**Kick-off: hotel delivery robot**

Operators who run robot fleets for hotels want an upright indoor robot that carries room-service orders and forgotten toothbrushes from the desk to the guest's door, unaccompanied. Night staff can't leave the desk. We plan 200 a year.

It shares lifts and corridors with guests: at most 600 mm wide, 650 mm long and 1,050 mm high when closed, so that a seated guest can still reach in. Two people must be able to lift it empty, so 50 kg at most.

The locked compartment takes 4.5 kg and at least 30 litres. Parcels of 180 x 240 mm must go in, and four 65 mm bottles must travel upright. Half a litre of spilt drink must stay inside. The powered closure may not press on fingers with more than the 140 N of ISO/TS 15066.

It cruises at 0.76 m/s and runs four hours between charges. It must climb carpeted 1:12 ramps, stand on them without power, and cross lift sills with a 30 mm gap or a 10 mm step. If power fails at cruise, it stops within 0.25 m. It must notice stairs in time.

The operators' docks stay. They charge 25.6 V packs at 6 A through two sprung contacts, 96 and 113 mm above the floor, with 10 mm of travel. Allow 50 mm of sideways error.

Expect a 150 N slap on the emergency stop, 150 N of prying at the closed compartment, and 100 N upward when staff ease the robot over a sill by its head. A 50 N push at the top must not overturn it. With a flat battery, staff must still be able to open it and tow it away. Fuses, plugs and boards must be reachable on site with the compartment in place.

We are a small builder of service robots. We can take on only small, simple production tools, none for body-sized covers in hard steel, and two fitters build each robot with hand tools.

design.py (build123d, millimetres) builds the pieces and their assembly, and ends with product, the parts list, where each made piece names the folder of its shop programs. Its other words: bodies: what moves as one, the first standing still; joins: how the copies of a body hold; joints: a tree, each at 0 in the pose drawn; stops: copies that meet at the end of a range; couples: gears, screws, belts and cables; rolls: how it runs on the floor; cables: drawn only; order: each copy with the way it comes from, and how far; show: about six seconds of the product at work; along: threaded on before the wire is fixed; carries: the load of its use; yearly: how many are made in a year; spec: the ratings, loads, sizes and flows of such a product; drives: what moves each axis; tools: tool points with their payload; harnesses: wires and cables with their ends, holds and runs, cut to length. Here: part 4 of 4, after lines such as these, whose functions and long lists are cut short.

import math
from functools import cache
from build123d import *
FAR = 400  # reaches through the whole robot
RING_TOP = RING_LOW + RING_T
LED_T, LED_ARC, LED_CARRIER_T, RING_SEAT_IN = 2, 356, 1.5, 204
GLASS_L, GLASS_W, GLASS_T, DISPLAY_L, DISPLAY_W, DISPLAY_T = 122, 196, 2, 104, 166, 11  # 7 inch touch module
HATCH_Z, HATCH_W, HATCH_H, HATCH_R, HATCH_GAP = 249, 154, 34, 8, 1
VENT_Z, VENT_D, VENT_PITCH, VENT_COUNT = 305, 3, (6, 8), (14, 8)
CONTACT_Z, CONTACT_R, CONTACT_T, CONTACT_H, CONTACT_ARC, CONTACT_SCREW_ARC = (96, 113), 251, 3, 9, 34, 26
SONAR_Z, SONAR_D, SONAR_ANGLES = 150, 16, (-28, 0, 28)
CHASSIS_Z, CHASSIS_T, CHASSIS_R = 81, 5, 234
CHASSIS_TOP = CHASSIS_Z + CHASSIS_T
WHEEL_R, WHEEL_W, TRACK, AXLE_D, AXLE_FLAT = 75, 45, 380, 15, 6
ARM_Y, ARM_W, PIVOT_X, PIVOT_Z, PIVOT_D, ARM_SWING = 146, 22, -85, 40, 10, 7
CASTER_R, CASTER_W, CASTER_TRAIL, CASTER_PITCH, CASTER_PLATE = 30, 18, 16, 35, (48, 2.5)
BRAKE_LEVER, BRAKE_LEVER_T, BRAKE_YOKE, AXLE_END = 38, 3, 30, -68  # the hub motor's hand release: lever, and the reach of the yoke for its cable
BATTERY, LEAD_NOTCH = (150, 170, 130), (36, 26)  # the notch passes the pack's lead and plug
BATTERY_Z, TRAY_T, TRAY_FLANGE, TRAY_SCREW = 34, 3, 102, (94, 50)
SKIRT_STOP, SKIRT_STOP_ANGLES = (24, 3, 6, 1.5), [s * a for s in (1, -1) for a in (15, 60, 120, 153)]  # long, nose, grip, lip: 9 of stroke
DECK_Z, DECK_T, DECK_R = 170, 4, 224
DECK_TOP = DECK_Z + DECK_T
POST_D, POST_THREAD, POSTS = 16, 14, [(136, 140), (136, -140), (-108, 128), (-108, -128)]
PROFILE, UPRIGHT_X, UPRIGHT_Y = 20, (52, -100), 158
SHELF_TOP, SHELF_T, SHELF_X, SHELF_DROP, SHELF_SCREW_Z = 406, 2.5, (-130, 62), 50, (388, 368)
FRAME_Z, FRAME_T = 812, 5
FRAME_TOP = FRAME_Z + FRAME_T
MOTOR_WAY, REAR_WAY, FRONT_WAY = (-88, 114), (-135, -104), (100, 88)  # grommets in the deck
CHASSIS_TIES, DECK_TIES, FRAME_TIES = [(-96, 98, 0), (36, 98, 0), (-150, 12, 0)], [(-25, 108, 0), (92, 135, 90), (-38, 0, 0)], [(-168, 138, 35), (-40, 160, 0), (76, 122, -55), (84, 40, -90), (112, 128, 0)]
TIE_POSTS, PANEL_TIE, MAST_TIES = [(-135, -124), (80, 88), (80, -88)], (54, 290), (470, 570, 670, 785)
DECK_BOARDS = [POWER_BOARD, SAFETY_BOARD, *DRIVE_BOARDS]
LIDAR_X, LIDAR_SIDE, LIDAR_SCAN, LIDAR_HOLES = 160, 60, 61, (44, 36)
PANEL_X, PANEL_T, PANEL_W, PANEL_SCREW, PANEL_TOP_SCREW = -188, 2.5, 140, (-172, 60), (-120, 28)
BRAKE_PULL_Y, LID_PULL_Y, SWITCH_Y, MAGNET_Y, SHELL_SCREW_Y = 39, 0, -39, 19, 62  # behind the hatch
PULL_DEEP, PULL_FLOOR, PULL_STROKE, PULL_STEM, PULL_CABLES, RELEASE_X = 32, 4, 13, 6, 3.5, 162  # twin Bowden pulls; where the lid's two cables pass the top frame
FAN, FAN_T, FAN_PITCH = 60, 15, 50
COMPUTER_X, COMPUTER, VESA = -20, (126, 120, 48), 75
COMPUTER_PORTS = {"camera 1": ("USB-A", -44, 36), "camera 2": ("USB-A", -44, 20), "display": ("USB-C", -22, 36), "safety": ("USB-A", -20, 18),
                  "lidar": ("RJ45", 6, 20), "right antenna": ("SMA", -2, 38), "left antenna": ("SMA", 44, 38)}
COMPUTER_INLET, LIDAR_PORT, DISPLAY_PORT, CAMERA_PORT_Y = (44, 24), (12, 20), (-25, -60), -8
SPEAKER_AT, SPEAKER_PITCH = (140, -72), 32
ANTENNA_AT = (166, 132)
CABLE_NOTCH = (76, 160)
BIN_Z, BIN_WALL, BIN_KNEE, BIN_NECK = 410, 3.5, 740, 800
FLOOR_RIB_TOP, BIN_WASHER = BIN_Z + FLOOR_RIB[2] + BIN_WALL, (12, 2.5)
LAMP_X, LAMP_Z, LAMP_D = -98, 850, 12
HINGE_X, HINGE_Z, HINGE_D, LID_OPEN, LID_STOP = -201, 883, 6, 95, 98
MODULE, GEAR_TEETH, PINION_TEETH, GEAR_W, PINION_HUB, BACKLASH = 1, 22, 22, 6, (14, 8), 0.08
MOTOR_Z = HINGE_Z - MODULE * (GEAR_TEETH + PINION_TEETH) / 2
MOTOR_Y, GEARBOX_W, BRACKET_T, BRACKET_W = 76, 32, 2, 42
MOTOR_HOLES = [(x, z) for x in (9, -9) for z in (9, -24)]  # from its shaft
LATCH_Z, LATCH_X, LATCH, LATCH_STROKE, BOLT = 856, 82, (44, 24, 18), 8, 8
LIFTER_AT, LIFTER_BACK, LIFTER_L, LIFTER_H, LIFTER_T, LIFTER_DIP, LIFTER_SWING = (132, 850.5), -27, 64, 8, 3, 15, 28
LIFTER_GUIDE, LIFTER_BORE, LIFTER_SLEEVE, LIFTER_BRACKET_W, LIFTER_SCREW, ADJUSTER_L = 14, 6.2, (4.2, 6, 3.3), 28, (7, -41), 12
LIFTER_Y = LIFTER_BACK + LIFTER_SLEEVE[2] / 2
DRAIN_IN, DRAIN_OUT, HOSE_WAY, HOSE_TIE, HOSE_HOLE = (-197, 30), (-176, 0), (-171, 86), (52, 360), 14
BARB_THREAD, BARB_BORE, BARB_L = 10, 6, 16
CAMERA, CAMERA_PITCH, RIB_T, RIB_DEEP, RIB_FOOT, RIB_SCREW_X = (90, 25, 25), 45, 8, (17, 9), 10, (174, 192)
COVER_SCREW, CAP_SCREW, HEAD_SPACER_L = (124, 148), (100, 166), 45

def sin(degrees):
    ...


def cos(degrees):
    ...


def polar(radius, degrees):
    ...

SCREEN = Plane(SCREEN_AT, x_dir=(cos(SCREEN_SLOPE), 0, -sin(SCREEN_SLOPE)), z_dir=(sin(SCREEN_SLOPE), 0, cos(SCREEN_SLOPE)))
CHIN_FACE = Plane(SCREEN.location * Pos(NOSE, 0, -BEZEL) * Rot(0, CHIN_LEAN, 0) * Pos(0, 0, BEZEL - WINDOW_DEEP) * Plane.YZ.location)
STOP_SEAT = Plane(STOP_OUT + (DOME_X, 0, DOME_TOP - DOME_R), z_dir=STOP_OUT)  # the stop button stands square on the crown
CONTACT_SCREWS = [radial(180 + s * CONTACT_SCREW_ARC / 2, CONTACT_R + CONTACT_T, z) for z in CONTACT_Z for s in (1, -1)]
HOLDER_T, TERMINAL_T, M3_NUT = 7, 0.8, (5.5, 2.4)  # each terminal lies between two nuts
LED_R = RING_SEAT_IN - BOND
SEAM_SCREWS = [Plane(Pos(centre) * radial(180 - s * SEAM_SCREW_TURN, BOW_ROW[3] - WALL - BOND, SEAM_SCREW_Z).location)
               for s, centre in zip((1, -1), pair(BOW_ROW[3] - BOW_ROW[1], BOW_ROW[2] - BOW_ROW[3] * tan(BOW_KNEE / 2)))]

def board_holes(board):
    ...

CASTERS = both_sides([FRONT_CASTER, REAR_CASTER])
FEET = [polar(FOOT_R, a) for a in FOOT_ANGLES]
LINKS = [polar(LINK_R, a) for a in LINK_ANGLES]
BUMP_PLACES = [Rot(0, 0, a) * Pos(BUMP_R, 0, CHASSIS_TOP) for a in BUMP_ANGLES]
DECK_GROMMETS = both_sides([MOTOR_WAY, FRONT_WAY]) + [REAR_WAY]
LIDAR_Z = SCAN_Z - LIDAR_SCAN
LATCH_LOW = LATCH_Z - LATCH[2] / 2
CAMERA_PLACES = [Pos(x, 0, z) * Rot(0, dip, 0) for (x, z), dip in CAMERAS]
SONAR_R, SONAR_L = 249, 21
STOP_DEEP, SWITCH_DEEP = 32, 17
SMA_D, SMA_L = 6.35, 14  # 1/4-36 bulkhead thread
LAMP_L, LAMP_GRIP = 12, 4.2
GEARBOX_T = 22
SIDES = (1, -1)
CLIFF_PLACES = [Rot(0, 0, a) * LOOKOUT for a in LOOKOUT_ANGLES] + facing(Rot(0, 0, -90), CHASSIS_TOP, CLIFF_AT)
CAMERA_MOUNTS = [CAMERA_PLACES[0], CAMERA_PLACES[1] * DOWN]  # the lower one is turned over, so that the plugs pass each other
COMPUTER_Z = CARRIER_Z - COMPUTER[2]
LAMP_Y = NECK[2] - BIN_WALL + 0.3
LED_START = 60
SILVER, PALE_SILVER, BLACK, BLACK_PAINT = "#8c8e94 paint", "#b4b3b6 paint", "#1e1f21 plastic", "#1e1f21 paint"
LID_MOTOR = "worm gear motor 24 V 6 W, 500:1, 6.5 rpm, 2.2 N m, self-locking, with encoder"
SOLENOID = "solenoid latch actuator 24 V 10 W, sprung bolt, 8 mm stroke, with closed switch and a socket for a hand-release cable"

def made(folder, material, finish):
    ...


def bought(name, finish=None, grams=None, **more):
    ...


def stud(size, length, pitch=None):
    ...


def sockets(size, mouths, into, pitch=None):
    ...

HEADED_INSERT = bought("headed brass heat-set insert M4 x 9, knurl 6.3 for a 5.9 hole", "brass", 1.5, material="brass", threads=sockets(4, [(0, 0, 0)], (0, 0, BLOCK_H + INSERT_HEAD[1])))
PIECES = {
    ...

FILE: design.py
    "Main switch": bought("SWITCH rocker"),
    "Fan": bought("fan 60 x 15, 12 V 1.5 W", "black plastic", 40),
    "Fan screw": bought("ISO7380 M4x20"),
    "Fan nut": bought("CLINCH M4"),
    # body
    "Shoulder": made("shoulder", "ABS", PALE_SILVER),
    "Shoulder lug": made("shoulder_lug", "PA12", BLACK),
    "Shoulder insert": HEADED_INSERT,
    "Shoulder screw": bought("ISO4762 M4x16"),
    "Ring seat": made("ring_seat", "ABS", BLACK),
    "Light ring": made("light_ring", "acrylic", "#cfe2ff plastic"),
    "LED strip": bought("self-adhesive addressable LED strip 8 mm, 12 V 8 W", "white plastic", 30),
    "LED carrier": made("led_carrier", "aluminium 5052-H32", "aluminium"),
    "Left shell": made("left_shell", "ABS", SILVER),
    "Right shell": made("right_shell", "ABS", SILVER),
    "Rear shell": made("rear_shell", "ABS", SILVER),
    "Cargo shell": made("cargo_shell", "ABS", SILVER),
    "Foot block": made("foot_block", "PA12", BLACK),
    "Foot insert": HEADED_INSERT,
    "Foot sleeve": bought("steel spacer sleeve 4.2 x 7 x 11", "zinc steel", 2),
    "Foot screw": bought("ISO4762 M4x25"),
    "Left joint strip": made("left_joint_strip", "PA12", BLACK),
    "Right joint strip": made("right_joint_strip", "PA12", BLACK),
    "Front joint strip": made("front_joint_strip", "PA12", BLACK),
    "Left slot liner": made("left_slot_liner", "PA12", BLACK),
    "Right slot liner": made("right_slot_liner", "PA12", BLACK),
    "Seam bow": made("seam_bow", "ABS", BLACK),
    "Seam stay": made("seam_stay", "steel DC01", "zinc steel"),
    "Seam screw": bought("ISO7380 M4x8"),
    "Seam trim": made("seam_trim", "ABS", BLACK),
    "Cargo block": made("cargo_block", "PA12", BLACK),
    "Cargo screw": bought("ISO7380 M4x8"),
    "Hatch": made("hatch", "PA12", SILVER),
    "Hatch frame": made("hatch_frame", "PA12", BLACK),
    "Shell nut": bought("CLINCH M4"),
    "Shell screw": bought("ISO7380 M4x10"),
    "Magnet": bought("MAGNET 10x3"),
    # bin and lid
    "Bin": made("bin", "HDPE", "#e8ecf2 plastic"),
    "Bin nut": bought("CLINCH M5"),
    "Bin spacer": bought("nylon spacer 5.3 x 12 x 16", "white plastic", 2, material="PA6"),
    "Bin washer": bought("stainless sealing washer 5 x 12 with bonded EPDM", "stainless steel", 1),
    "Bin screw": bought("ISO7380 M5x30"),
    "Bin insert": made("bin_insert", "ABS", BLACK),
    "Bin light": bought("snap-in LED panel light 12 mm, 24 V 0.5 W, with leads", "white plastic", 4),
    "Rim": made("rim", "ABS", BLACK),
    "Rim screw": bought("ISO7380 M4x10"),
    "Gasket": made("gasket", "foam", "black rubber"),
    "Lid": made("lid", "ABS", BLACK),
    "Hinge cap": made("hinge_cap", "rubber EPDM", "black rubber"),
    "Lid panel": made("lid_panel", "ABS", "#c9ccd2 plastic"),
    "Nut plate": made("nut_plate", "mild steel S235", "zinc steel"),
    "Lid screw": bought("ISO7380 M4x12"),
    "Tongue seal": made("tongue_seal", "foam", "black rubber"),
    "Tongue": made("tongue", "aluminium 6061-T6", "aluminium"),
    "Hinge pin": made("hinge_pin", "stainless steel 303", "stainless steel"),
    "Hinge ear": made("hinge_ear", "aluminium 6061-T6", "aluminium"),
    "Hinge bush": bought("flanged polymer plain bearing 6 x 8 x 8", "dark grey plastic", 1, material="acetal (POM)"),
    "Ear screw": bought("ISO4762 M4x12"),
    "Stop pin": bought("ISO2338 5x20"),
    "Clutch collar": made("clutch_collar", "stainless steel 303", "stainless steel"),
    "Clutch lining": bought("resin-bonded friction washer 6.2 x 19 x 1", "#5a4632 plastic", 0.5),
    "Lid gear": made("lid_gear", "brass C360", "brass"),
    "Clutch plate": made("clutch_plate", "stainless steel 304", "stainless steel"),
    "Disc spring": bought("disc spring DIN 2093 B 12.5", "blackened steel", 0.4),
    "Clutch nut": bought("ISO7040 M6"),
    "Lid pinion": made("lid_pinion", "steel C45", "blackened steel"),
    "Set screw": bought("ISO4026 M4x4"),
    "Lid motor": bought(LID_MOTOR, "zinc steel", 165, threads=sockets(3, [(x, 0, z) for x, z in MOTOR_HOLES], (0, 6, 0))),
    "Lid motor shaft": bought(LID_MOTOR, "steel", 25),
    "Motor bracket": made("motor_bracket", "steel DC01", "zinc steel"),
    "Motor screw": bought("ISO7380 M3x6"),
    "Bracket screw": bought("ISO7380 M4x6"),
    "Keeper": made("keeper", "steel DC01", "zinc steel"),
    "Keeper nut": bought("CLINCH M4"),
    "Keeper screw": bought("ISO7380 M4x8"),
    "Latch": bought(SOLENOID, "zinc steel", 95),
    "Latch bolt": bought(SOLENOID, "steel", 20),
    "Latch screw": bought("ISO7380 M3x6"),
    "Latch spacer": bought("hexagon spacer M3 x 30, male and female", "zinc steel", 6, threads=[stud(3, 6), *sockets(3, [(0, 0, LATCH_LOW - FRAME_TOP)], (0, 0, -10))]),
    "Lifter bracket": made("lifter_bracket", "steel DC01", "zinc steel"),
    "Lifter": made("lifter", "mild steel S235", "zinc steel"),
    "Lifter sleeve": bought("brass spacer sleeve 4.2 x 6 x 3.3", "brass", 0.4),
    "Lifter screw": bought("ISO7380 M4x8"),
    "Cable adjuster": bought("Bowden cable adjuster M6 x 12", "brass", 4, threads=[stud(6, ADJUSTER_L)]),

    "Drip tray": made("drip_tray", "PA12", BLACK_PAINT),
    "Hose barb": bought("nylon hose barb 8 mm, M10", "white plastic", 2, material="PA6", threads=[stud(BARB_THREAD, FRAME_T)]),
    # head
    "Camera rib": made("camera_rib", "aluminium 6061-T6", "aluminium"),
    "Rib screw": bought("ISO4762 M4x12"),
    "Camera": bought("stereo depth camera 90 x 25 x 25, USB-C, 5 V 3 W", "aluminium", 75, threads=sockets(3, [(0, s * CAMERA_PITCH / 2, 0) for s in SIDES], (4, 0, 0))),
    "Camera screw": bought("ISO4762 M3x20"),
    "Lower camera screw": bought("ISO4762 M3x12"),
    "Head bar": made("head_bar", "stainless steel 303", "stainless steel"),
    "Chin screw": bought("ISO7380 M4x10"),
    "Speaker": bought("speaker 40 mm, 8 ohm 2 W, with leads", "black plastic", 30),
    "Speaker screw": bought("ISO7380 M3x6"),
    "Antenna": bought("stub antenna for Wi-Fi and 4G, SMA bulkhead", "black plastic", 10, threads=[stud(SMA_D, SMA_L, 0.7)]),
    "Antenna nut": bought("SMA bulkhead nut", "brass", 0.6, threads=sockets(SMA_D, [(0, 0, 0)], (0, 0, 2), 0.7)),
    "Head spacer": bought("hexagon spacer M4 x 45, male and female", "zinc steel", 14, threads=[stud(4, 6), *sockets(4, [(0, 0, HEAD_SPACER_L)], (0, 0, -10))]),
    "Chin": made("chin", "PC-ABS", SILVER),
    "Camera window": made("camera_window", "acrylic", "clear"),
    "Head cover": made("head_cover", "PC-ABS", BLACK),
    "Display": bought("7 inch touchscreen with cover glass, USB-C, 5 V 4 W", "#10243f plastic", 320),
    "Bright strip": made("bright_strip", "ABS", PALE_SILVER),
    "Left cheek": made("left_cheek", "PA12", BLACK_PAINT),
    "Left spine cap": made("left_spine_cap", "PA12", SILVER),
    "Right cheek": made("right_cheek", "PA12", BLACK_PAINT),
    "Right spine cap": made("right_spine_cap", "PA12", SILVER),
    "Cap sleeve": bought("steel spacer sleeve 4.2 x 6 x 7", "zinc steel", 1),
    "Cap screw": bought("ISO7380 M4x12"),
    "Head screw": bought("ISO7380 M4x8"),
}


def some(name, *numbers):
    return [f"{name}-{n}" for n in numbers]


def span(name, last, first=1):
    return some(name, *range(first, last + 1))


def put(copies, way=None, travel=60, **more):
    return {"put": [copies] if isinstance(copies, str) else copies} | ({"from": list(way), "travel": travel} if way else {}) | more


def group(name, *steps):
    return {"group": name, "steps": list(steps)}


def joined(how, copies, to):
    return [[copy, to, how] for copy in copies]


ABOVE, BELOW, AHEAD, BEHIND, LEFT, RIGHT = (0, 0, 1), (0, 0, -1), (1, 0, 0), (-1, 0, 0), (0, 1, 0), (0, -1, 0)
CLUTCH = ["Clutch lining-1", "Lid gear-1", "Clutch lining-2", "Clutch plate-1", "Disc spring-1", "Disc spring-2", "Clutch nut-1"]
LID = ["Lid-1", "Hinge cap-1", "Lid panel-1", "Nut plate-1", "Keeper-1", *span("Keeper nut", 2), *span("Keeper screw", 2)]
UNLATCHED = {"Latch bolt-1": [LATCH_STROKE, 0, 0]}
BONDED_INSIDE = ("slot liner", "joint strip", "spine cap")
HANDS = [(1, "left", 1), (2, "right", -1)]  # copy number, name, sign of y
ON_DECK = sum(len(board_holes(board)) for board in DECK_BOARDS)  # standoffs
SHELL_FEET = {"Left shell-1": (1, 2, 3), "Right shell-1": (4, 5, 6)}


def twins(name, n):
    return some(name, 2 * n - 1, 2 * n)


def caster(n):
    return [f"Caster {part}-{n}" for part in ("plate", "fork", "wheel")]


def drive_module(n, hand, s):
    """One caster screw lies over the trailing wheel: it is slipped in, and the fork is swivelled aside for the driver."""
    screws = span("Caster screw", 4 * n + 8, 4 * n + 5)
    over_wheel = screws.pop(n + 1)
    return group(f"{hand} drive",
                 put(f"Arm-{n}"), put(f"Arm bush-{2 * n - 1}", LEFT), put(f"Arm bush-{2 * n}", RIGHT),
                 put(f"Clevis-{n}", ABOVE), put(f"Pivot pin-{n}", (0, -s, 0), 70), put(f"Clip-{n}", (-s, 0, 0), 16),
                 put([f"Hub stator-{n}", f"Hub rotor-{n}", f"Tyre-{n}", f"Brake lever-{n}", *twins("Hub inner ring", n), *twins("Hub outer ring", n)], BELOW, 120),
                 put(f"Axle cap-{n}", BELOW, 90), put(twins("Axle screw", n), BELOW, 90), put(f"Outrigger-{n}", ABOVE), put(twins("Outrigger screw", n), ABOVE),
                 put(caster(n + 2), BELOW), put(screws, BELOW, 100), put(over_wheel, path=[[0, 0, -12], [-80, 0, 0]]))


def side_shell(hand, s):
    name = hand.title()
    feet = SHELL_FEET[f"{name} shell-1"]
    return [put(f"{name} shell-1"), *(put(f"@foot {n}", BELOW) for n in feet),
            put(f"{name} cheek-1", (0, s, 0)), *(put(f"{name} {part}-1", (0, -s, 0), 250) for part in BONDED_INSIDE)]


ORDER = [
    put("Chassis-1"),
    put(caster(1) + caster(2), BELOW), put(span("Caster screw", 8), BELOW, 100),
    put([*span("Buffer", 2), "Hose barb-2"], ABOVE), put(span("Bumper mount", 4), BELOW, 100),
    *(put(f"Skirt stop-{n}", (*polar(1, a), 0), 20) for n, a in enumerate(SKIRT_STOP_ANGLES, 1)),
    put(span("Post", 4), ABOVE, 100), put(span("Post screw", 4), BELOW, 100),
    *(step for n, hand, s in HANDS for step in (drive_module(n, hand, s), put(f"@{hand} drive", path=[[0, 0, -12], [-13, 0, 0], [0, 0, -160]]))), put(span("Clevis screw", 4), ABOVE, 100),
    put(span("Spacer", 4), BELOW, 100),
    put(span("Bumper switch", 4) + span("Cliff sensor", 5, 4), ABOVE, 100), put(span("Switch screw", 8) + span("Cliff screw", 10, 7), ABOVE, 100),
    put("Battery tray-1", BELOW, 100), put(span("Tray screw", 4), BELOW, 100), put("Battery-1", ABOVE, 180),
    group("deck",
          put("Deck-1"), put(span("Standoff", ON_DECK), BELOW), put(span("Grommet", len(DECK_GROMMETS)), ABOVE), put("Battery pad-1", BELOW),
          put(span("Upright", 4) + span("Spacer", 11, 9), ABOVE), put(span("Upright screw", 4), BELOW),
          put(some("Buffer", 3, 4), BELOW)),
    put("@deck", ABOVE), put(span("Post screw", 8, 5), ABOVE, 700),
    put(["Power board-1", "Safety board-1", *span("Drive board", 2)], ABOVE, 700), put(span("Board screw", ON_DECK), ABOVE, 700),
    group("shoulder", put("Shoulder-1"), put(span("Shoulder lug", 4), BELOW), put(span("Shoulder insert", 4), ABOVE), *(put(f"Sonar-{n}", (*polar(-1, a), 0)) for n, a in enumerate(SONAR_ANGLES, 1))),
    group("lights", put("LED carrier-1"), put("LED strip-1", ABOVE)),
    put("@shoulder", ABOVE, 700), put(span("Ring seat", 4), ABOVE, 700), put(span("Light ring", 4), ABOVE, 700), put("@lights", ABOVE, 700), put(span("Foot sleeve", len(FEET)), ABOVE, 700),
    *(step for n, place in enumerate(CLIFF_PLACES[:3], 1) for step in (
        group(f"cliff sensor {n}", put(f"Cliff bracket-{n}"), put(f"Cliff sensor-{n}", Plane(place).z_dir, 12), put(twins("Cliff screw", n), Plane(place).z_dir)), put(f"@cliff sensor {n}", ABOVE, 700))),
    put(span("Cliff screw", 16, 11), ABOVE, 700),
    group("lidar", put("Lidar riser-1"), put("Lidar-1", ABOVE), put(span("Lidar screw", 4), BELOW)),
    put("@lidar", ABOVE, 700), put(span("Riser screw", 4), ABOVE, 700),
    group("service panel",
          put("Service panel-1"), put(span("Fan nut", 4), BEHIND), put(span("Shell nut", 4), AHEAD), put("Main switch-1", BEHIND),
          put(["Brake pull-1", "Brake knob-1"], BEHIND), put(["Release pull-1", "Release knob-1"], BEHIND), put(span("Pull nut", 2), AHEAD), put("Fan-1", AHEAD), put(span("Fan screw", 4), AHEAD),
          put("Seam stay-1", BEHIND), put(span("Seam screw", 2), BEHIND)),
    put("@service panel", ABOVE, 700), put(span("Panel screw", 2), path=[[0, 0, 180], [0, FAR, 0]]),
    put(span("Slot nut", 8, 5), ABOVE, 500), put(span("Slot nut", 4), ABOVE, 500),
    group("computer", put("Computer-1"), put("Computer carrier-1", ABOVE), put(span("Computer screw", 4), ABOVE)),
    group("shelf", put("Bin shelf-1"), put(span("Bin nut", 4), BELOW), put(span("Shelf nut", 6), ABOVE), put("@computer", BELOW), put(span("Carrier screw", 4), BELOW, 80)),
    put("@shelf", ABOVE, 500), put(some("Shelf screw", 1, 3, 5, 7), RIGHT, 30), put(some("Shelf screw", 2, 4, 6, 8), LEFT, 30),
    put(some("Panel screw", 3, 4), path=[[0, 0, -70], [0, FAR, 0]]),
    put(span("Bin spacer", 4), ABOVE, 450), put("Bin-1", ABOVE, 450), put(span("Bin washer", 4), ABOVE, 500), put(span("Bin screw", 4), ABOVE, 500), put("Bin insert-1", ABOVE, 500),
    group("lid motor",
          put("Motor bracket-1"), put(["Lid motor-1", "Lid motor shaft-1"], LEFT), put(span("Motor screw", 4), RIGHT),
          put("Lid pinion-1", RIGHT), put("Set screw-4", ABOVE)),
    *(group(f"{hand} ear", put(f"Hinge ear-{n}"), put([f"Hinge bush-{n}", f"Stop pin-{n}"], (0, -s, 0))) for n, hand, s in HANDS),
    group("hinge",
          put("Tongue-1"), put("Tongue seal-1", BELOW), put("Hinge pin-1", RIGHT, 150), put(span("Set screw", 2), ABOVE), put("@left ear", LEFT), put("@right ear", RIGHT),
          put("Clutch collar-1", LEFT), put("Set screw-3", ABOVE), put("Set screw-5", AHEAD), *(put(copy, LEFT) for copy in CLUTCH)),
    group("cameras",
          put("Camera-1"), put(span("Camera rib", 2), BEHIND), put(span("Camera screw", 2), -Plane(CAMERA_PLACES[0]).x_dir),
          put("Camera-2", Plane(CAMERA_PLACES[1]).x_dir), put(span("Lower camera screw", 2), -Plane(CAMERA_PLACES[1]).x_dir), put("Head bar-1", LEFT, 200)),
    group("lifter", put("Lifter bracket-1"), put(span("Lifter sleeve", 2), LEFT), put("Lifter-1", LEFT), put(span("Lifter screw", 2), LEFT)),
    group("top frame",
          put("Top frame-1"), put(span("Standoff", ON_DECK + 4, ON_DECK + 1), BELOW), put(span("Spacer", 8, 5) + span("Head spacer", 2), ABOVE),
          put("@lid motor", ABOVE, 100), put(span("Bracket screw", 2), ABOVE, 100), put("Drip tray-1", ABOVE, 100), put("@hinge", ABOVE, 100), put(span("Ear screw", 4), BELOW),
          put(["Hose barb-1", *span("Cable adjuster", 2)], BELOW), put("@lifter", ABOVE, 100), put(some("Lifter screw", 3, 4), ABOVE, 100),
          put("@cameras", AHEAD, 120), put(span("Rib screw", 4), ABOVE, 100),
          put(span("Latch spacer", 4), ABOVE, 100), put(["Latch-1", "Latch bolt-1"], ABOVE), put(span("Latch screw", 4), ABOVE),
          put(["Head board-1", "Speaker-1", *span("Antenna", 2)], ABOVE, 100), put(span("Board screw", ON_DECK + 4, ON_DECK + 1) + span("Speaker screw", 4), ABOVE, 100), put(span("Antenna nut", 2), BELOW)),
    put("@top frame", ABOVE, 120), put(span("Upright screw", 8, 5), ABOVE, 100), put("Bin light-1", RIGHT, 30), put("Bin light-2", LEFT, 30),
    group("cargo shell",
          put("Cargo shell-1"), put("Seam bow-1", AHEAD, 300), put("Cargo block-3", AHEAD, 300),
          put(["Seam trim-1", "Cargo block-1"], RIGHT), put(["Seam trim-2", "Cargo block-2"], LEFT)),
    put("@cargo shell", BEHIND, 350), put(span("Cargo screw", 3), ABOVE, 100), *(put(f"Seam screw-{n}", plane.z_dir) for n, plane in enumerate(SEAM_SCREWS, 3)),
    group("rear shell", put("Rear shell-1"), put("Hatch frame-1", AHEAD, 150)),
    *(group(f"foot {n}", put(f"Foot block-{n}"), put(f"Foot insert-{n}", ABOVE)) for n in range(1, len(FEET) + 1)),
    group("left shell", *side_shell("left", 1), put("Front joint strip-1", BEHIND)),
    group("right shell", *side_shell("right", -1)),
    put("@left shell", LEFT, 300), put("@right shell", RIGHT, 300), put("@rear shell", BEHIND, 200),
    put(span("Shell screw", 2), BEHIND), put(span("Foot screw", len(FEET)), BELOW, 200), put(span("Cap sleeve", 2), ABOVE, 100), put(span("Cap screw", 2), ABOVE, 100),
    group("head", put("Head cover-1"), put("Stop button-1", STOP_SEAT.z_dir), put("Stop nut-1", -STOP_SEAT.z_dir), put("Display-1", SCREEN.z_dir), put("Bright strip-1", ABOVE), put("Chin-1", -SCREEN.z_dir), put("Camera window-1", CHIN_FACE.z_dir)),
    put("@head", (cos(25), 0, sin(25)), 200), put(span("Head screw", 2), ABOVE), put("Chin screw-1", LEFT, 120), put("Chin screw-2", RIGHT, 120),
    put("Rim-1", ABOVE), put(span("Rim screw", 4), ABOVE), put("Gasket-1", ABOVE),
    group("lid",
          put("Keeper-1"), put(span("Keeper nut", 2), ABOVE), put("Lid panel-1", BELOW), put(span("Keeper screw", 2), BELOW), put("Nut plate-1", ABOVE), put("Lid-1", ABOVE), put("Hinge cap-1", BEHIND)),
    put("@lid", ABOVE, 90, aside=UNLATCHED),
    put(span("Lid screw", 4), path=[[0, 0, -20], [60, 0, 0], [0, 0, 120], [-FAR, 0, 0]], aside=UNLATCHED | {copy: [0, 0, 200] for copy in LID}),
    group("skirt",
          put("Skirt-1"), put("Contact holder-1", AHEAD), put(span("Charging strip", 2), BEHIND),
          *(step for n, plane in enumerate(CONTACT_SCREWS, 1)
            for step in (put(f"Contact screw-{n}", plane.z_dir), put(f"Contact sleeve-{n}", -plane.z_dir), *(put(f"Contact nut-{k}", -plane.z_dir) for k in (n, n + 4)))),
          put(span("Skirt block", 4) + span("Striker", 4) + span("Skirt lug", 4), ABOVE, 100)),
    put("@skirt", BELOW, 150), put(span("Skirt screw", 4), BELOW, 80), put(span("Shoulder screw", 4), BELOW, 150),
    put("Belly cover-1", BELOW), put(span("Belly screw", 4), BELOW),
    group("hatch", put("Hatch-1"), put(span("Magnet", 2), AHEAD)), put("@hatch", BEHIND, 80),
]

JOINS = [
    # Standoffs and nuts are self-clinching: the sheet flows into their knurl
    *joined("press", span("Standoff", ON_DECK), "Deck-1"), *joined("press", span("Standoff", ON_DECK + 4, ON_DECK + 1), "Top frame-1"),
    *joined("press", span("Fan nut", 4) + span("Shell nut", 4), "Service panel-1"), *joined("press", span("Bin nut", 4), "Bin shelf-1"),
    *joined("press", span("Shelf nut", 6), "Bin shelf-1"), *joined("press", span("Keeper nut", 2), "Keeper-1"),
    *([f"{name} insert-{n}", f"{name} {boss}-{n}", "press"] for name, boss, places in (("Foot", "block", FEET), ("Shoulder", "lug", LINKS)) for n in range(1, len(places) + 1)),  # melted in
    *(join for n, _, _ in HANDS for join in [*joined("press", twins("Arm bush", n), f"Arm-{n}"), *joined("press", [f"Hinge bush-{n}", f"Stop pin-{n}"], f"Hinge ear-{n}")]),
    ["Main switch-1", "Service panel-1", "snap"], *joined("snap", span("Bin light", 2), "Bin-1"), ["Bin insert-1", "Bin-1", "rests"],
    # methacrylate adhesive, in a jig
    *(join for shell, feet in SHELL_FEET.items() for join in joined("glue", some("Foot block", *feet), shell)),
    *(join for hand in ("Left", "Right") for join in joined("glue", [f"{hand} {part}-1" for part in ("cheek", *BONDED_INSIDE)], f"{hand} shell-1")),
    ["Front joint strip-1", "Left shell-1", "glue"], ["Hatch frame-1", "Rear shell-1", "glue"], ["Hinge cap-1", "Lid-1", "glue"], *joined("glue", span("Camera rib", 2), "Head bar-1"),
    *joined("glue", ["Seam bow-1", *span("Seam trim", 2), *span("Cargo block", 3)], "Cargo shell-1"),
    *joined("glue", ["Contact holder-1", *span("Skirt block", 4), *span("Striker", 4), *span("Skirt lug", 4)], "Skirt-1"), *joined("glue", span("Sonar", 3) + span("Shoulder lug", 4), "Shoulder-1"),
    *joined("glue", span("Ring seat", 4), "LED carrier-1"), *joined("glue", span("Skirt stop", len(SKIRT_STOP_ANGLES)), "Chassis-1"),
    # polyurethane sealant
    *joined("glue", ["Top frame-1", *span("Hinge ear", 2)], "Drip tray-1"),
    *joined("glue", span("Magnet", 2), "Hatch-1"), *joined("glue", ["Lid-1", "Nut plate-1"], "Lid panel-1"), ["Chin-1", "Head cover-1", "glue"],
    # adhesive tape
    *joined("glue", ["Display-1", "Bright strip-1"], "Head cover-1"), ["Camera window-1", "Chin-1", "glue"],
    ["LED strip-1", "LED carrier-1", "glue"], *joined("glue", span("Ring seat", 4), "Deck-1"), *([f"Light ring-{n}", f"Ring seat-{n}", "glue"] for n in range(1, 5)),
    ["Gasket-1", "Rim-1", "glue"], ["Tongue seal-1", "Tongue-1", "glue"], ["Battery pad-1", "Deck-1", "glue"],
]

BODIES = {
    "chassis": ["Chassis-1"],  # with skirt and shoulder, whose 9 of float on the rubber mounts is no joint
    **{f"{hand} arm": [*(f"{name}-{n}" for name in ("Arm", "Axle cap", "Hub stator", "Outrigger")), f"Caster plate-{n + 2}", *span("Caster screw", 4 * n + 8, 4 * n + 5),
                       *(copy for name in ("Arm bush", "Axle screw", "Hub inner ring", "Outrigger screw") for copy in twins(name, n))] for n, hand, _ in HANDS},
    **{f"{hand} brake lever": [f"Brake lever-{n}"] for n, hand, _ in HANDS},
    **{f"{hand} wheel": [f"Hub rotor-{n}", f"Tyre-{n}", *twins("Hub outer ring", n)] for n, hand, _ in HANDS},
    **{f"caster {part} {n}": [f"Caster {part}-{n}"] for n in range(1, 5) for part in ("fork", "wheel")},
    "lid": [*LID, "Tongue-1", "Tongue seal-1", "Hinge pin-1", "Clutch collar-1", *CLUTCH, *some("Set screw", 1, 2, 3, 5), *span("Lid screw", 4)],
    "pinion": ["Lid motor shaft-1", "Lid pinion-1", "Set screw-4"],
    "bolt": ["Latch bolt-1"],
    "lifter": ["Lifter-1"],
    "release knob": ["Release knob-1"],
    "brake knob": ["Brake knob-1"],
    "hatch": ["Hatch-1", *span("Magnet", 2)],
}


def hinge(name, on, moves, at, axis, **more):
    return {"name": name, "type": "hinge", "on": on, "moves": moves, "at": list(at), "axis": list(axis)} | more


def pull(name, moves, y, **after):
    return {"name": name, "type": "slide", "on": "chassis", "moves": moves, "at": [PANEL_X, y, HATCH_Z], "axis": BEHIND, "range": [0, PULL_STROKE], "holds_by": "hand", "after": after}


JOINTS = [
    *(hinge(f"{hand} suspension", "chassis", f"{hand} arm", (PIVOT_X, s * ARM_Y, PIVOT_Z), LEFT, range=[-ARM_SWING, ARM_SWING]) for _, hand, s in HANDS),
    *(hinge(f"{hand} wheel", f"{hand} arm", f"{hand} wheel", (0, s * TRACK / 2, WHEEL_R), LEFT) for _, hand, s in HANDS),
    *(hinge(f"caster swivel {n}", on, f"caster fork {n}", (*CASTERS[n - 1], CHASSIS_Z - 10), ABOVE) for n, on in enumerate(("chassis", "chassis", "left arm", "right arm"), 1)),
    *(hinge(f"caster roll {n}", f"caster fork {n}", f"caster wheel {n}", (x - CASTER_TRAIL, y, CASTER_R), LEFT) for n, (x, y) in enumerate(CASTERS, 1)),
    hinge("lid", "chassis", "lid", (HINGE_X, 0, HINGE_Z), RIGHT, range=[0, LID_STOP], after={"latch": LATCH_STROKE}),
    hinge("lid pinion", "chassis", "pinion", (HINGE_X, MOTOR_Y, MOTOR_Z), RIGHT),
    {"name": "latch", "type": "slide", "on": "chassis", "moves": "bolt", "at": [LATCH_X, 0, LATCH_Z], "axis": AHEAD, "range": [0, LATCH_STROKE]},
    pull("brake release", "brake knob", BRAKE_PULL_Y),
    *(hinge(f"{hand} brake lever", f"{hand} arm", f"{hand} brake lever", (0, s * (TRACK / 2 + AXLE_END), WHEEL_R), RIGHT, range=[0, math.degrees(PULL_STROKE / BRAKE_LEVER)]) for _, hand, s in HANDS),
    pull("lid release", "release knob", LID_PULL_Y, latch=LATCH_STROKE, lid=7),
    hinge("lifter", "chassis", "lifter", (LIFTER_AT[0], LIFTER_Y, LIFTER_AT[1]), LEFT, range=[0, LIFTER_SWING]),
    # The hatch has no guide: it is tipped, and taken off its magnets
    {"name": "hatch", "type": "slide", "on": "chassis", "moves": "hatch", "at": [PANEL_X, 0, HATCH_Z], "axis": BEHIND, "range": [0, 60], "loose": True, "holds_by": ["Magnet-1", "Service panel-1"]},
]

# Rails and what hangs on them
#   VBAT    25.6 V  battery, 15 A fuse; the dock charges it at 6 A through a 10 A fuse and a diode
#   VPANEL  25.6 V  1.1 A fuse: rocker and stop button
#   +24V    25.6 V  behind the main relay K1, which the rocker pulls
#   VMID    25.6 V  behind the stop relay K2
#   VSAFE   25.6 V  behind K2 and the brake relay K4: lifts both wheel brakes (0.53 A), and charges the drives' capacitors through 22 ohms and a 0.3 A fuse
#   VMOT    25.6 V  behind K2 and the stop relay K3; a 10 A fuse for each drive board, which feeds its hub motor (4.2 A, 10 A peak),
#                   Hall sensors and encoder (5 V)
#   VAUX    25.6 V  5 A fuse: computer (1.8 A with both cameras and the display on USB); head board with lid motor (limited to 0.27 A,
#                   2.1 N m), its encoder, latch (0.44 A), lid switch, bin lights and speaker
#   +12V    2 A     converter on the power board: fan (0.13 A); through the safety board, lidar (0.33 A) and light ring (0.67 A)
#   +5V     1 A     converter on the safety board: five cliff sensors and three sonars; the four bumper switches are inputs
#   The coil of K2 runs through one contact of the stop button, those of K3 and K4 through the other, each with a switch of the safety board. Either contact
#   alone cuts drives, precharge and brakes, whose springs then close. The brakes have no other feed; their hand release is a cable, and works only while it is pulled.
#   CAN joins the battery's gauge and the drive, safety and head boards; the computer has the safety board on USB and the lidar on Ethernet.
POWER, SAFETY, HEAD_CARD, BOARDS_IN = "Power board-1", "Safety board-1", "Head board-1", f"Board screw-{ON_DECK}"
CAN_PAIR = [("CANH", "AWG22 yellow", 0.05), ("CANL", "AWG22 green", 0.05)]


def plug(board, number):
    return {"board": board, "ref": f"J{number}", "keyed": "polarised housing, labelled with its socket"}


def end(on, at, out, by="lead", **more):
    return {"on": on, "by": by, "at": list(at), "out": list(out)} | more


def port(name):
    kind, y, z = COMPUTER_PORTS[name]
    return end("Computer-1", (COMPUTER_X + COMPUTER[0] / 2, y, COMPUTER_Z + z), AHEAD, kind, row=LEFT)


def tie(to, at, along):
    return {"tie": to, "at": list(at), "along": list(along)}


def bridge(plate, top, x, y, angle, s=1):
    return tie(plate, (x, s * y, top + 3), (*polar(1, s * angle), 0))


def tie_post(n, reach, angle):
    """A tie round a spacer that stands beside a grommet."""
    return tie(f"Spacer-{8 + n}", Vector(*TIE_POSTS[n - 1], DECK_TOP + 36) + Vector(polar(reach, angle)), ABOVE)


def mast(n, s):
    """Ties up the front of a front upright."""
    return {f"mast {k}": tie(f"Upright-{n}", (UPRIGHT_X[0] + PROFILE / 2 + 5, s * UPRIGHT_Y, z), ABOVE) for k, z in enumerate(MAST_TIES, 1)}


def wires(start, finish, rows, first=1, first_there=1):
    """Rows of (net, size and colour, amps) on pins that follow each other."""
    return [[net, f"{start}.{first + k}", f"{finish}.{first_there + k}", size, amps] for k, (net, size, amps) in enumerate(rows)]


def supply(net, size, amps, back="GND"):
    return [(net, f"{size} red", amps), (back, f"{size} black", amps)]


def signals(nets, size="AWG26"):
    colours = iter(("white", "blue", "orange", "violet", "grey", "brown", "yellow", "green"))
    return [(net, f"{size} " + ("black" if net == "GND" else "red" if net[0] == "+" else next(colours)), 0.05) for net in nets.split()]


def cable(kind, d, start, finish, amps=0.1):
    return {"kind": kind, "d": d, "from": start, "to": finish, "amps": amps}


def covered(cover, *via):
    return {"via": list(via), "cover": cover}


def harness(name, after, ends, runs, **more):
    return {"name": name, "after": after, "ends": ends, "runs": runs} | more


def jumper(name, after, start, finish, way, rows, cover="twisted", **more):
    return harness(name, after, {"a": start, "b": finish}, [covered(cover, "a", *way, "b") if cover else ["a", *way, "b"]], wires=wires("a", "b", rows), **more)


def through_deck(x, y):
    return [x, y, DECK_Z - 6], [x, y, DECK_TOP + 6]


def by_switch(n, x, y):
    return list((BUMP_PLACES[n - 1] * Pos(x, y, 5)).position)


def bumper_lead(n):
    plane = Plane(BUMP_PLACES[n - 1])
    return end(f"Bumper switch-{n}", by_switch(n, -3, 14), plane.y_dir, row=list(plane.x_dir))


def cliff_lead(n, s):
    plane = Plane(CLIFF_PLACES[n - 1])
    return end(f"Cliff sensor-{n}", plane.from_local_coords((0, 8 * s, 7)), plane.y_dir * s, row=list(plane.x_dir))


def cliff_wires(n):
    return signals(f"+5V CLIFF_{n} GND")


def base_harness(n, hand, s, front, rear):
    """One side's bumper switches and rear cliff sensor."""
    x, y, (to_front, to_rear) = FRONT_WAY[0] - 4, s * FRONT_WAY[1], (65, 102) if s > 0 else (100, 135)
    return harness(f"Base {hand}", BOARDS_IN, {"inputs": plug(SAFETY, n + 1), "front": bumper_lead(front), "rear": bumper_lead(rear), "cliff": cliff_lead(3 + n, 1)},
                   [covered("twisted", "rear", to_rear, by_switch(rear, -28, 28), [-130, s * 122, CHASSIS_TOP + 4], "tie 1"),
                    covered("twisted", "cliff", 58, "tie 3", 125, [-116, s * 55, CHASSIS_TOP + 3], "tie 1"),
                    covered("twisted", "front", to_front, by_switch(front, -28, 28), "post", 80, "fork"), covered("braid", "tie 1", 135, "tie 2", 95, "fork", 72, *through_deck(x, y), "top", 65, "inputs")],
                   holds={**{f"tie {k}": bridge("Chassis-1", CHASSIS_TOP, *at, s) for k, at in enumerate(CHASSIS_TIES, 1)}, "top": tie_post(n + 1, 7, 0),
                          "post": tie(f"Post-{n}", (POSTS[0][0] - POST_D / 2 - 2, s * POSTS[0][1], CHASSIS_TOP + 22), ABOVE), "fork": {"at": [x, y, DECK_Z - 28], "along": ABOVE}},
                   wires=wires("inputs", "front", signals(f"BUMP_{front} GND")) + wires("inputs", "rear", signals(f"BUMP_{rear} GND"), 3) + wires("inputs", "cliff", cliff_wires(3 + n), 5))


def motor_harness(n, hand, s):
    """It hangs in a bend from the axle to the post, which takes up the arm's swing."""
    (x, y), (to_phases, to_sensors) = POSTS[2], (50, 95) if s > 0 else (85, 60)
    return harness(f"Motor {hand}", BOARDS_IN,
                   {"motor": end(f"Hub stator-{n}", (-6, s * (TRACK / 2 - 62), WHEEL_R), BEHIND), "phases": plug(f"Drive board-{n}", 2), "sensors": plug(f"Drive board-{n}", 3), "brake": plug(POWER, 10 + n)},
                   [covered("braid", "motor", 135, [-60, s * 121, CHASSIS_Z], "post", 95, *through_deck(MOTOR_WAY[0], s * MOTOR_WAY[1]), "fork"), ["fork", to_phases, "phases"], covered("twisted", "fork", to_sensors, "sensors"),
                    covered("twisted", "fork", 50, "brake")],
                   holds={"post": tie(f"Post-{n + 2}", (x + 11, s * (y - 5), 135), ABOVE), "fork": {"at": [-80, s * 98, 218], "along": [0.3, -0.7 * s, 0.6]}},
                   wires=wires("phases", "motor", [(net, f"AWG16 silicone {colour}", 4.2) for net, colour in zip("VUW", ("green", "yellow", "blue"))])
                   + wires("sensors", "motor", signals("+5V GND HALL_U HALL_V HALL_W ENC_A ENC_B", "AWG26 flex"), 1, 4) + wires("brake", "motor", supply("BRAKE_P", "AWG26 flex", 0.27, "BRAKE_N"), 1, 11))


def camera_socket(n):
    plane = Plane(CAMERA_MOUNTS[n - 1])
    return end(f"Camera-{n}", plane.from_local_coords((0, CAMERA_PORT_Y, 0)), -plane.x_dir, "USB-C", row=LEFT)


def antenna_socket(n, s):
    return end(f"Antenna-{n}", (ANTENNA_AT[0], s * ANTENNA_AT[1], FRAME_TOP - SMA_L), BELOW, "SMA")


def contact_ring(n):
    plane = CONTACT_SCREWS[n - 1].offset(-CONTACT_T - HOLDER_T - M3_NUT[1])
    return end(f"Contact screw-{n}", plane.origin, plane.x_dir, "ring M3", row=list(-plane.z_dir))


def lamp_lead(n, s):
    return end(f"Bin light-{n}", (LAMP_X, s * (LAMP_Y + LAMP_L), LAMP_Z), (0, s, 0))


def round_the_bin(start, length, s):
    return [start, length, [92, s * 125, SHELF_TOP - 10], "mast 1"]


UP_THE_MAST = covered("spiral", "mast 1", 102, "mast 2", 102, "mast 3")
HARNESSES = [
    harness("Battery lead", BOARDS_IN, {"pack": end("Battery-1", (-BATTERY[0] / 2, 0, BATTERY_Z + BATTERY[2] - 12), BEHIND, row=RIGHT, pitch=5), "board": plug(POWER, 1), "gauge": plug(POWER, 13)},
            [covered("braid", "pack", 190, *through_deck(REAR_WAY[0] + 2, REAR_WAY[1] - 3), "post"), ["post", 70, "board"], covered("twisted", "post", 80, "gauge")], holds={"post": tie_post(1, 9, 80)},
            wires=wires("board", "pack", supply("VBAT", "AWG12 silicone", 12)[::-1]) + wires("gauge", "pack", signals("CANH CANL"), 1, 3)),
    # Its slack lets the skirt hang 60 low while the terminals are bolted on.
    harness("Dock lead", BOARDS_IN, {"board": plug(POWER, 2), "plus": contact_ring(3), "minus": contact_ring(1)},
            [covered("twisted", "board", 108, *through_deck(REAR_WAY[0] - 5, REAR_WAY[1] + 4)[::-1], "fork"), ["fork", 140, "plus"], ["fork", 150, "minus"]],
            holds={"fork": {"at": [-148, -102, 145], "along": [-0.7, 0, -0.7]}},
            wires=[["DOCK", "board.1", "plus.1", "AWG16 silicone red", 6], ["GND", "board.2", "minus.1", "AWG16 silicone black", 6]]),
    base_harness(*HANDS[0], 1, 2), base_harness(*HANDS[1], 4, 3),
    *(jumper(f"Cliff lead {n}", "@lidar", plug(SAFETY, 3 + n), cliff_lead(n, s), [120], cliff_wires(n)) for n, s in enumerate((1, 1, -1), 1)),
    *(jumper(f"Sonar lead {n}", "@shoulder", plug(SAFETY, 6 + n), end(f"Sonar-{n}", (*polar(SONAR_R - SONAR_L, a), SONAR_Z), (*polar(-1, a), 0)),
             [length, *through_deck(FRONT_WAY[0] + 4, y)[::-1]], signals(f"+5V TRIG_{n} ECHO_{n} GND"))
      for n, (a, y, length) in enumerate(zip(SONAR_ANGLES, (-FRONT_WAY[1] - 4, 4 - FRONT_WAY[1], FRONT_WAY[1]), (205, 250, 200)), 1)),
    *(motor_harness(*hand) for hand in HANDS),
    *(jumper(f"Drive feed {hand}", BOARDS_IN, plug(POWER, 3 + n), plug(f"Drive board-{n}", 1), [78], supply(f"V{hand.upper()}>VMOT", "AWG16 silicone", 4.2) + CAN_PAIR) for n, hand, _ in HANDS),
    harness("Safety link", BOARDS_IN, {"supply": plug(POWER, 6), "relays": plug(POWER, 9), "inlet": plug(SAFETY, 1), "control": plug(SAFETY, 13)},
            [covered("twisted", "supply", 92, "tie", 105, "inlet"), covered("twisted", "relays", 100, "tie", 102, "control")], holds={"tie": bridge("Deck-1", DECK_TOP, *DECK_TIES[2])},
            wires=wires("supply", "inlet", supply("+12V", "AWG22", 1.2) + CAN_PAIR) + wires("relays", "control", signals("RUN_1 RUN_2 UNBRAKE IS_STOP_1 IS_STOP_2 RUN_3 IS_VMOT IS_DOCK"))),
    jumper("Light ring lead", "@lights", plug(SAFETY, 10), end("LED strip-1", (*polar(LED_R + LED_T / 2, LED_START + 1), RING_TOP), ABOVE, row=[*polar(1, LED_START + 90), 0]),
           [110, [64, 92, DECK_TOP + 12], "tie", 62], [("+12V", "AWG22 red", 0.7), ("RING", "AWG22 green", 0.02), ("GND", "AWG22 black", 0.7)],
           holds={"tie": bridge("Deck-1", DECK_TOP, *DECK_TIES[1])}),
    jumper("Lidar supply", "@lidar", plug(SAFETY, 11), end("Lidar-1", (LIDAR_X - LIDAR_SIDE / 2, LIDAR_PORT[0], LIDAR_Z + LIDAR_PORT[1]), BEHIND, "Micro-Fit 2x1", row=LEFT),
           [100], supply("+12V", "AWG22", 0.35)),
    harness("Lidar data", "@shelf", {"a": port("lidar"), "b": end("Lidar-1", (LIDAR_X - LIDAR_SIDE / 2, -LIDAR_PORT[0], LIDAR_Z + LIDAR_PORT[1]), BEHIND, "RJ45", row=LEFT)},
            [["a", 200, "b"]], cables=[cable("Cat6 slim patch cable", 3.8, "a", "b")]),
    harness("Safety data", "@shelf", {"a": plug(SAFETY, 12), "b": port("safety")}, [["a", 180, "b"]], cables=[cable("USB cable", 4, "a", "b")]),
    harness("Service panel", "@service panel",
            {"board": plug(POWER, 3), "rocker": end("Main switch-1", (PANEL_X + SWITCH_DEEP - 6, SWITCH_Y, HATCH_Z), AHEAD, "spade 4.8", row=LEFT, pitch=7),
             "fan": end("Fan-1", (PANEL_X + PANEL_T + FAN_T, 16, VENT_Z - FAN / 2 + 2), AHEAD, row=LEFT)},
            [covered("braid", "board", 48, "fork"), ["fork", 90, "rocker"], covered("twisted", "fork", 85, "fan")],
            holds={"fork": {"at": [-122, 22, 222], "along": [0.5, -0.6, 0.6]}},
            wires=wires("board", "rocker", signals("VPANEL MAIN", "AWG22")) + wires("board", "fan", supply("+12V", "AWG24", 0.13), 3)),
    jumper("Computer supply", "@shelf", plug(POWER, 7), end("Computer-1", (COMPUTER_X - COMPUTER[0] / 2, COMPUTER_INLET[0], COMPUTER_Z + COMPUTER_INLET[1]), BEHIND, "pluggable 3.81 2", row=LEFT),
           [105, "tie", 150], supply("VAUX", "AWG20", 1.8), holds={"tie": tie("Service panel-1", (PANEL_X + PANEL_T + 2, *PANEL_TIE), ABOVE)}),
    harness("Left mast", "@top frame",
            {"power": plug(POWER, 8), "head": plug(HEAD_CARD, 1), "radio": port("left antenna"), "antenna": antenna_socket(1, 1),
             "relays": plug(POWER, 10), "stop": end("Stop button-1", STOP_SEAT.from_local_coords((0, 0, -STOP_DEEP)), -STOP_SEAT.z_dir, "solder", row=list(STOP_SEAT.x_dir), pitch=3)},
            [["power", 42, "fork"], ["relays", 42, "fork"], covered("braid", "fork", 130, [-85, 138, DECK_TOP + 14], "deck", 165, "foot", 195, [70, 142, 340], "mast 1"), UP_THE_MAST,
             covered("spiral", "mast 3", 118, "mast 4", 140, [*CABLE_NOTCH, FRAME_TOP], "head"), round_the_bin("radio", 190, 1), ["mast 3", 180, "antenna"],
             covered("braid", "mast 4", 100, [CABLE_NOTCH[0], CABLE_NOTCH[1] + 6, FRAME_TOP], "frame", 70, "stop")],
            holds={"fork": {"at": [-112, 106, 212], "along": [0.2, 0.9, -0.3]}, "deck": bridge("Deck-1", DECK_TOP, *DECK_TIES[0]), **mast(1, 1),
                   "foot": tie("Upright-1", (UPRIGHT_X[0], UPRIGHT_Y - PROFILE / 2 - 4, 285), ABOVE), "frame": bridge("Top frame-1", FRAME_TOP, *FRAME_TIES[4])},
            wires=wires("power", "head", supply("VAUX", "AWG20", 0.9) + CAN_PAIR) + wires("relays", "stop", signals("VPANEL STOP_1 VPANEL STOP_2", "AWG24")), cables=[cable("coax", 2.8, "radio", "antenna")]),

    harness("Right mast", "@top frame",
            {**{f"{name} port": port(name) for name in ("camera 1", "camera 2", "display")}, "radio": port("right antenna"), "antenna": antenna_socket(2, -1),
             "camera 1": camera_socket(1), "camera 2": camera_socket(2),
             "display": end("Display-1", SCREEN.from_local_coords((*DISPLAY_PORT, -GLASS_T - DISPLAY_T)), -SCREEN.z_dir, "USB-C", row=LEFT)},
            [*(round_the_bin(*run, -1) for run in (("camera 1 port", 190), ("camera 2 port", 200), ("display port", 215), ("radio", 235))), UP_THE_MAST,
             ["mast 3", 180, "antenna"], covered("spiral", "mast 3", 117, "mast 4", 120, [CABLE_NOTCH[0], -CABLE_NOTCH[1], FRAME_TOP], "fork"),
             ["fork", 155, "camera 1"], ["fork", 175, [188, -45, 862], "camera 2"], ["fork", 100, "display"]],
            holds={"fork": {"at": [125, -112, 848], "along": [0.7, 0.7, 0]}, **mast(2, -1)},
            cables=[*(cable("USB cable", 4, f"{name} port", name, 0.8) for name in ("camera 1", "camera 2", "display")), cable("coax", 2.8, "radio", "antenna")]),
    harness("Lid motor", "Bin light-2", {"drive": plug(HEAD_CARD, 2), "light": plug(HEAD_CARD, 4), "motor": end("Lid motor-1", (HINGE_X, MOTOR_Y + GEARBOX_T, MOTOR_Z - 24), LEFT), "lamp": lamp_lead(1, 1)},
            [covered("braid", "motor", 65, "tie 1", 140, [-75, 160, FRAME_TOP + 9], "tie 2", 135, [25, 160, FRAME_TOP + 6], "tie 3"),
             ["tie 3", 70, "drive"], ["tie 3", 80, "light"], covered("twisted", "lamp", 80, "tie 2")],
            holds={f"tie {k}": bridge("Top frame-1", FRAME_TOP, *at) for k, at in enumerate(FRAME_TIES[:3], 1)},
            wires=wires("drive", "motor", supply("MOTOR_A", "AWG24", 0.3, "MOTOR_B") + signals("+3V3 GND ENC_A ENC_B")) + wires("light", "lamp", supply("VHEAD", "AWG26", 0.02, "LIGHT"))),
    jumper("Right bin light", "Bin light-2", plug(HEAD_CARD, 5), lamp_lead(2, -1), [120, [LATCH_X + 21, 10, FRAME_TOP + 14], "tie 4", 88, "tie 3", 135, [25, -160, FRAME_TOP + 6], "tie 2", 80], supply("VHEAD", "AWG26", 0.02, "LIGHT"),
           holds={f"tie {k}": bridge("Top frame-1", FRAME_TOP, *FRAME_TIES[k - 1], -1) for k in (2, 3, 4)}),
    jumper("Latch lead", "Speaker screw-4", plug(HEAD_CARD, 3), end("Latch-1", (LATCH_X + 22, LATCH[1] / 2, LATCH_Z + 3), LEFT), [65], supply("VHEAD", "AWG24", 0.44, "LATCH") + signals("SHUT GND")),
    jumper("Speaker lead", "Speaker screw-4", plug(HEAD_CARD, 6), end("Speaker-1", (SPEAKER_AT[0] - 11, SPEAKER_AT[1], FRAME_TOP + 12), BEHIND), [105, [LATCH_X + 26, 20, FRAME_TOP + 10], "tape", 70], supply("SPK_P", "AWG26", 0.4, "SPK_N"),
           holds={"tape": {"by": "tape", "on": "Top frame-1", "at": [LATCH_X + 24, LIFTER_Y, FRAME_TOP + 1], "along": RIGHT}}),  # it passes under the lifter
    harness("Drain", "@top frame", {"tray": end("Hose barb-1", (*DRAIN_IN, FRAME_Z - BARB_L), BELOW, "fitting"), "floor": end("Hose barb-2", (*DRAIN_OUT, CHASSIS_TOP + BARB_L), ABOVE, "fitting")},
            [["tray", 455, [-215, 36, BIN_KNEE], [-205, 45, 520], "tie", 335, [-180, 92, 290], *through_deck(*HOSE_WAY)[::-1], "floor"]],
            holds={"tie": tie("Service panel-1", (PANEL_X - 6, *HOSE_TIE), ABOVE)}, cables=[{"kind": "PU hose 10x8", "d": 10, "from": "tray", "to": "floor"}]),
]


def bowden(knob, y, way, *last):
    """A release cable from its knob's equaliser behind the hatch along way"""
    sheath = [("chassis", *point) for point in (((PANEL_X + PULL_DEEP, y, HATCH_Z), AHEAD), *way)]
    points = [(knob, (PANEL_X + PULL_DEEP - PULL_FLOOR, y, HATCH_Z), AHEAD), *sheath, *last]
    return {"d": 3, "finish": "black plastic", "through": [[body, list(at), list(along)] for body, at, along in points]}


def up_the_bin(y, aside):
    return [((-40, aside - 60, 290), AHEAD), ((70, aside - 75, 310), AHEAD), ((RELEASE_X - 12, aside - 50, BIN_Z), ABOVE), ((RELEASE_X, y, BIN_KNEE), ABOVE), ((RELEASE_X, y, FRAME_Z + ADJUSTER_L), ABOVE)]


def brake_cable(hand, s):
    """It shares the motor's grommet, and its bend takes up the arm's swing."""
    x, y, lever_y, z = MOTOR_WAY[0] + 7, s * MOTOR_WAY[1], s * (TRACK / 2 + AXLE_END - BRAKE_LEVER_T), WHEEL_R + BRAKE_LEVER
    way = [((x - 10, (BRAKE_PULL_Y + y) / 2, HATCH_Z + 12), (0, s, 0)), ((x, y, DECK_TOP + 30), BELOW), ((x, y, DECK_Z - 6), BELOW)]
    return bowden("brake knob", BRAKE_PULL_Y + s * PULL_CABLES, way, (f"{hand} arm", (-BRAKE_YOKE - 3, lever_y, z), AHEAD), (f"{hand} brake lever", (-4.5, lever_y, z), AHEAD))


RELEASE_CABLES = [
    bowden("release knob", LID_PULL_Y + PULL_CABLES, [*up_the_bin(0, PULL_CABLES), ((LATCH_X + LATCH[0], 0, LATCH_Z), BEHIND)]),
    bowden("release knob", LID_PULL_Y - PULL_CABLES, up_the_bin(LIFTER_Y, -PULL_CABLES), ("lifter", (RELEASE_X, LIFTER_Y, LIFTER_AT[1] + 2), ABOVE)),
    *(brake_cable(hand, s) for _, hand, s in HANDS),
]

product = {
    "name": "Hotel delivery robot",
    "yearly": 200,
    "pieces": PIECES,
    "bodies": BODIES,
    "joins": JOINS,
    "joints": JOINTS,
    "stops": [*({"joint": f"{hand} suspension", "at": way * ARM_SWING, "between": [f"Arm-{n}", f"Buffer-{n + 1 - way}"]} for n, hand, _ in HANDS for way in SIDES),
              {"joint": "lid", "at": LID_STOP, "between": ["Tongue-1", "Stop pin-1"]},
              *({"joint": "latch", "at": at, "between": ["Latch bolt-1", "Latch-1"]} for at in (0, LATCH_STROKE)),
              *({"joint": "lifter", "at": at, "between": ["Lifter-1", "Lifter sleeve-2"]} for at in (0, LIFTER_SWING)),
              *({"joint": joint, "at": at, "between": [f"{name} knob-1", f"{name} pull-1"]} for joint, name in (("brake release", "Brake"), ("lid release", "Release")) for at in (0, PULL_STROKE))],
    "couples": [{"follows": "lid pinion", "drive": "lid", "ratio": -GEAR_TEETH / PINION_TEETH, "between": ["Lid pinion-1", "Lid gear-1"]},
                *({"follows": f"{hand} brake lever", "drive": "brake release", "ratio": math.degrees(1 / BRAKE_LEVER), "cable": True} for n, hand, _ in HANDS),
                {"follows": "lifter", "drive": "lid release", "ratio": LIFTER_SWING / PULL_STROKE, "cable": True}],
    "rolls": {"along": AHEAD, "wheels": [*([f"{hand} wheel", f"Tyre-{n}"] for n, hand, _ in HANDS), *([f"caster roll {n}", f"Caster wheel-{n}"] for n in range(1, 5))]},
    "drives": [*({"joint": f"{hand} wheel", "by": [f"Hub stator-{n}", f"Hub rotor-{n}"], "rated": 3.5, "peak": 8, "speed": 1300, "brake": True} for n, hand, _ in HANDS),  # cruises at 580: 0.76 m/s
               {"joint": "lid", "by": ["Lid motor-1", "Lid motor shaft-1"], "rated": 1.7, "peak": 1.7, "speed": 39, "brake": True},  # what the clutch passes; the brake is the self-locking worm
               {"joint": "latch", "by": ["Latch-1", "Latch bolt-1"], "rated": 10, "peak": 10, "speed": 40}],
    "tools": [{"on": "Bin-1", "at": [-35, 0, FLOOR_RIB_TOP], "payload_kg": 4.5}],
    "carries": [{"on": ["Bin-1"], "newtons": 45}],
    "harnesses": HARNESSES,
    "cables": RELEASE_CABLES,
    "order": ORDER,
    "show": [{"move": {"roll": 700}, "seconds": 1.4},
             {"light": True, "seconds": 0.2},
             {"move": {"latch": LATCH_STROKE}, "seconds": 0.3},
             {"move": {"lid": LID_OPEN}, "seconds": 2.5},
             {"move": {"lid": 0}, "seconds": 2.5},
             {"move": {"latch": 0}, "seconds": 0.3},
             {"move": {"roll": 0}, "seconds": 1.4}],
    "spec": {"size": [None, 510, 920], "grams": 41000, "volts": 25.6, "watts": 90, "run_hours": 4,  # supply and run time are estimates
             "loads": [{"on": "Stop button-1", "newtons": 150, "way": BELOW}, {"on": "Latch-1", "newtons": 150, "way": ABOVE, "at": [LATCH_X, 0, LATCH_Z]},
                       {"on": "Chin-1", "newtons": 100, "way": ABOVE}]},  # a slap; prying at the lid; easing the robot over a sill by its nose
}
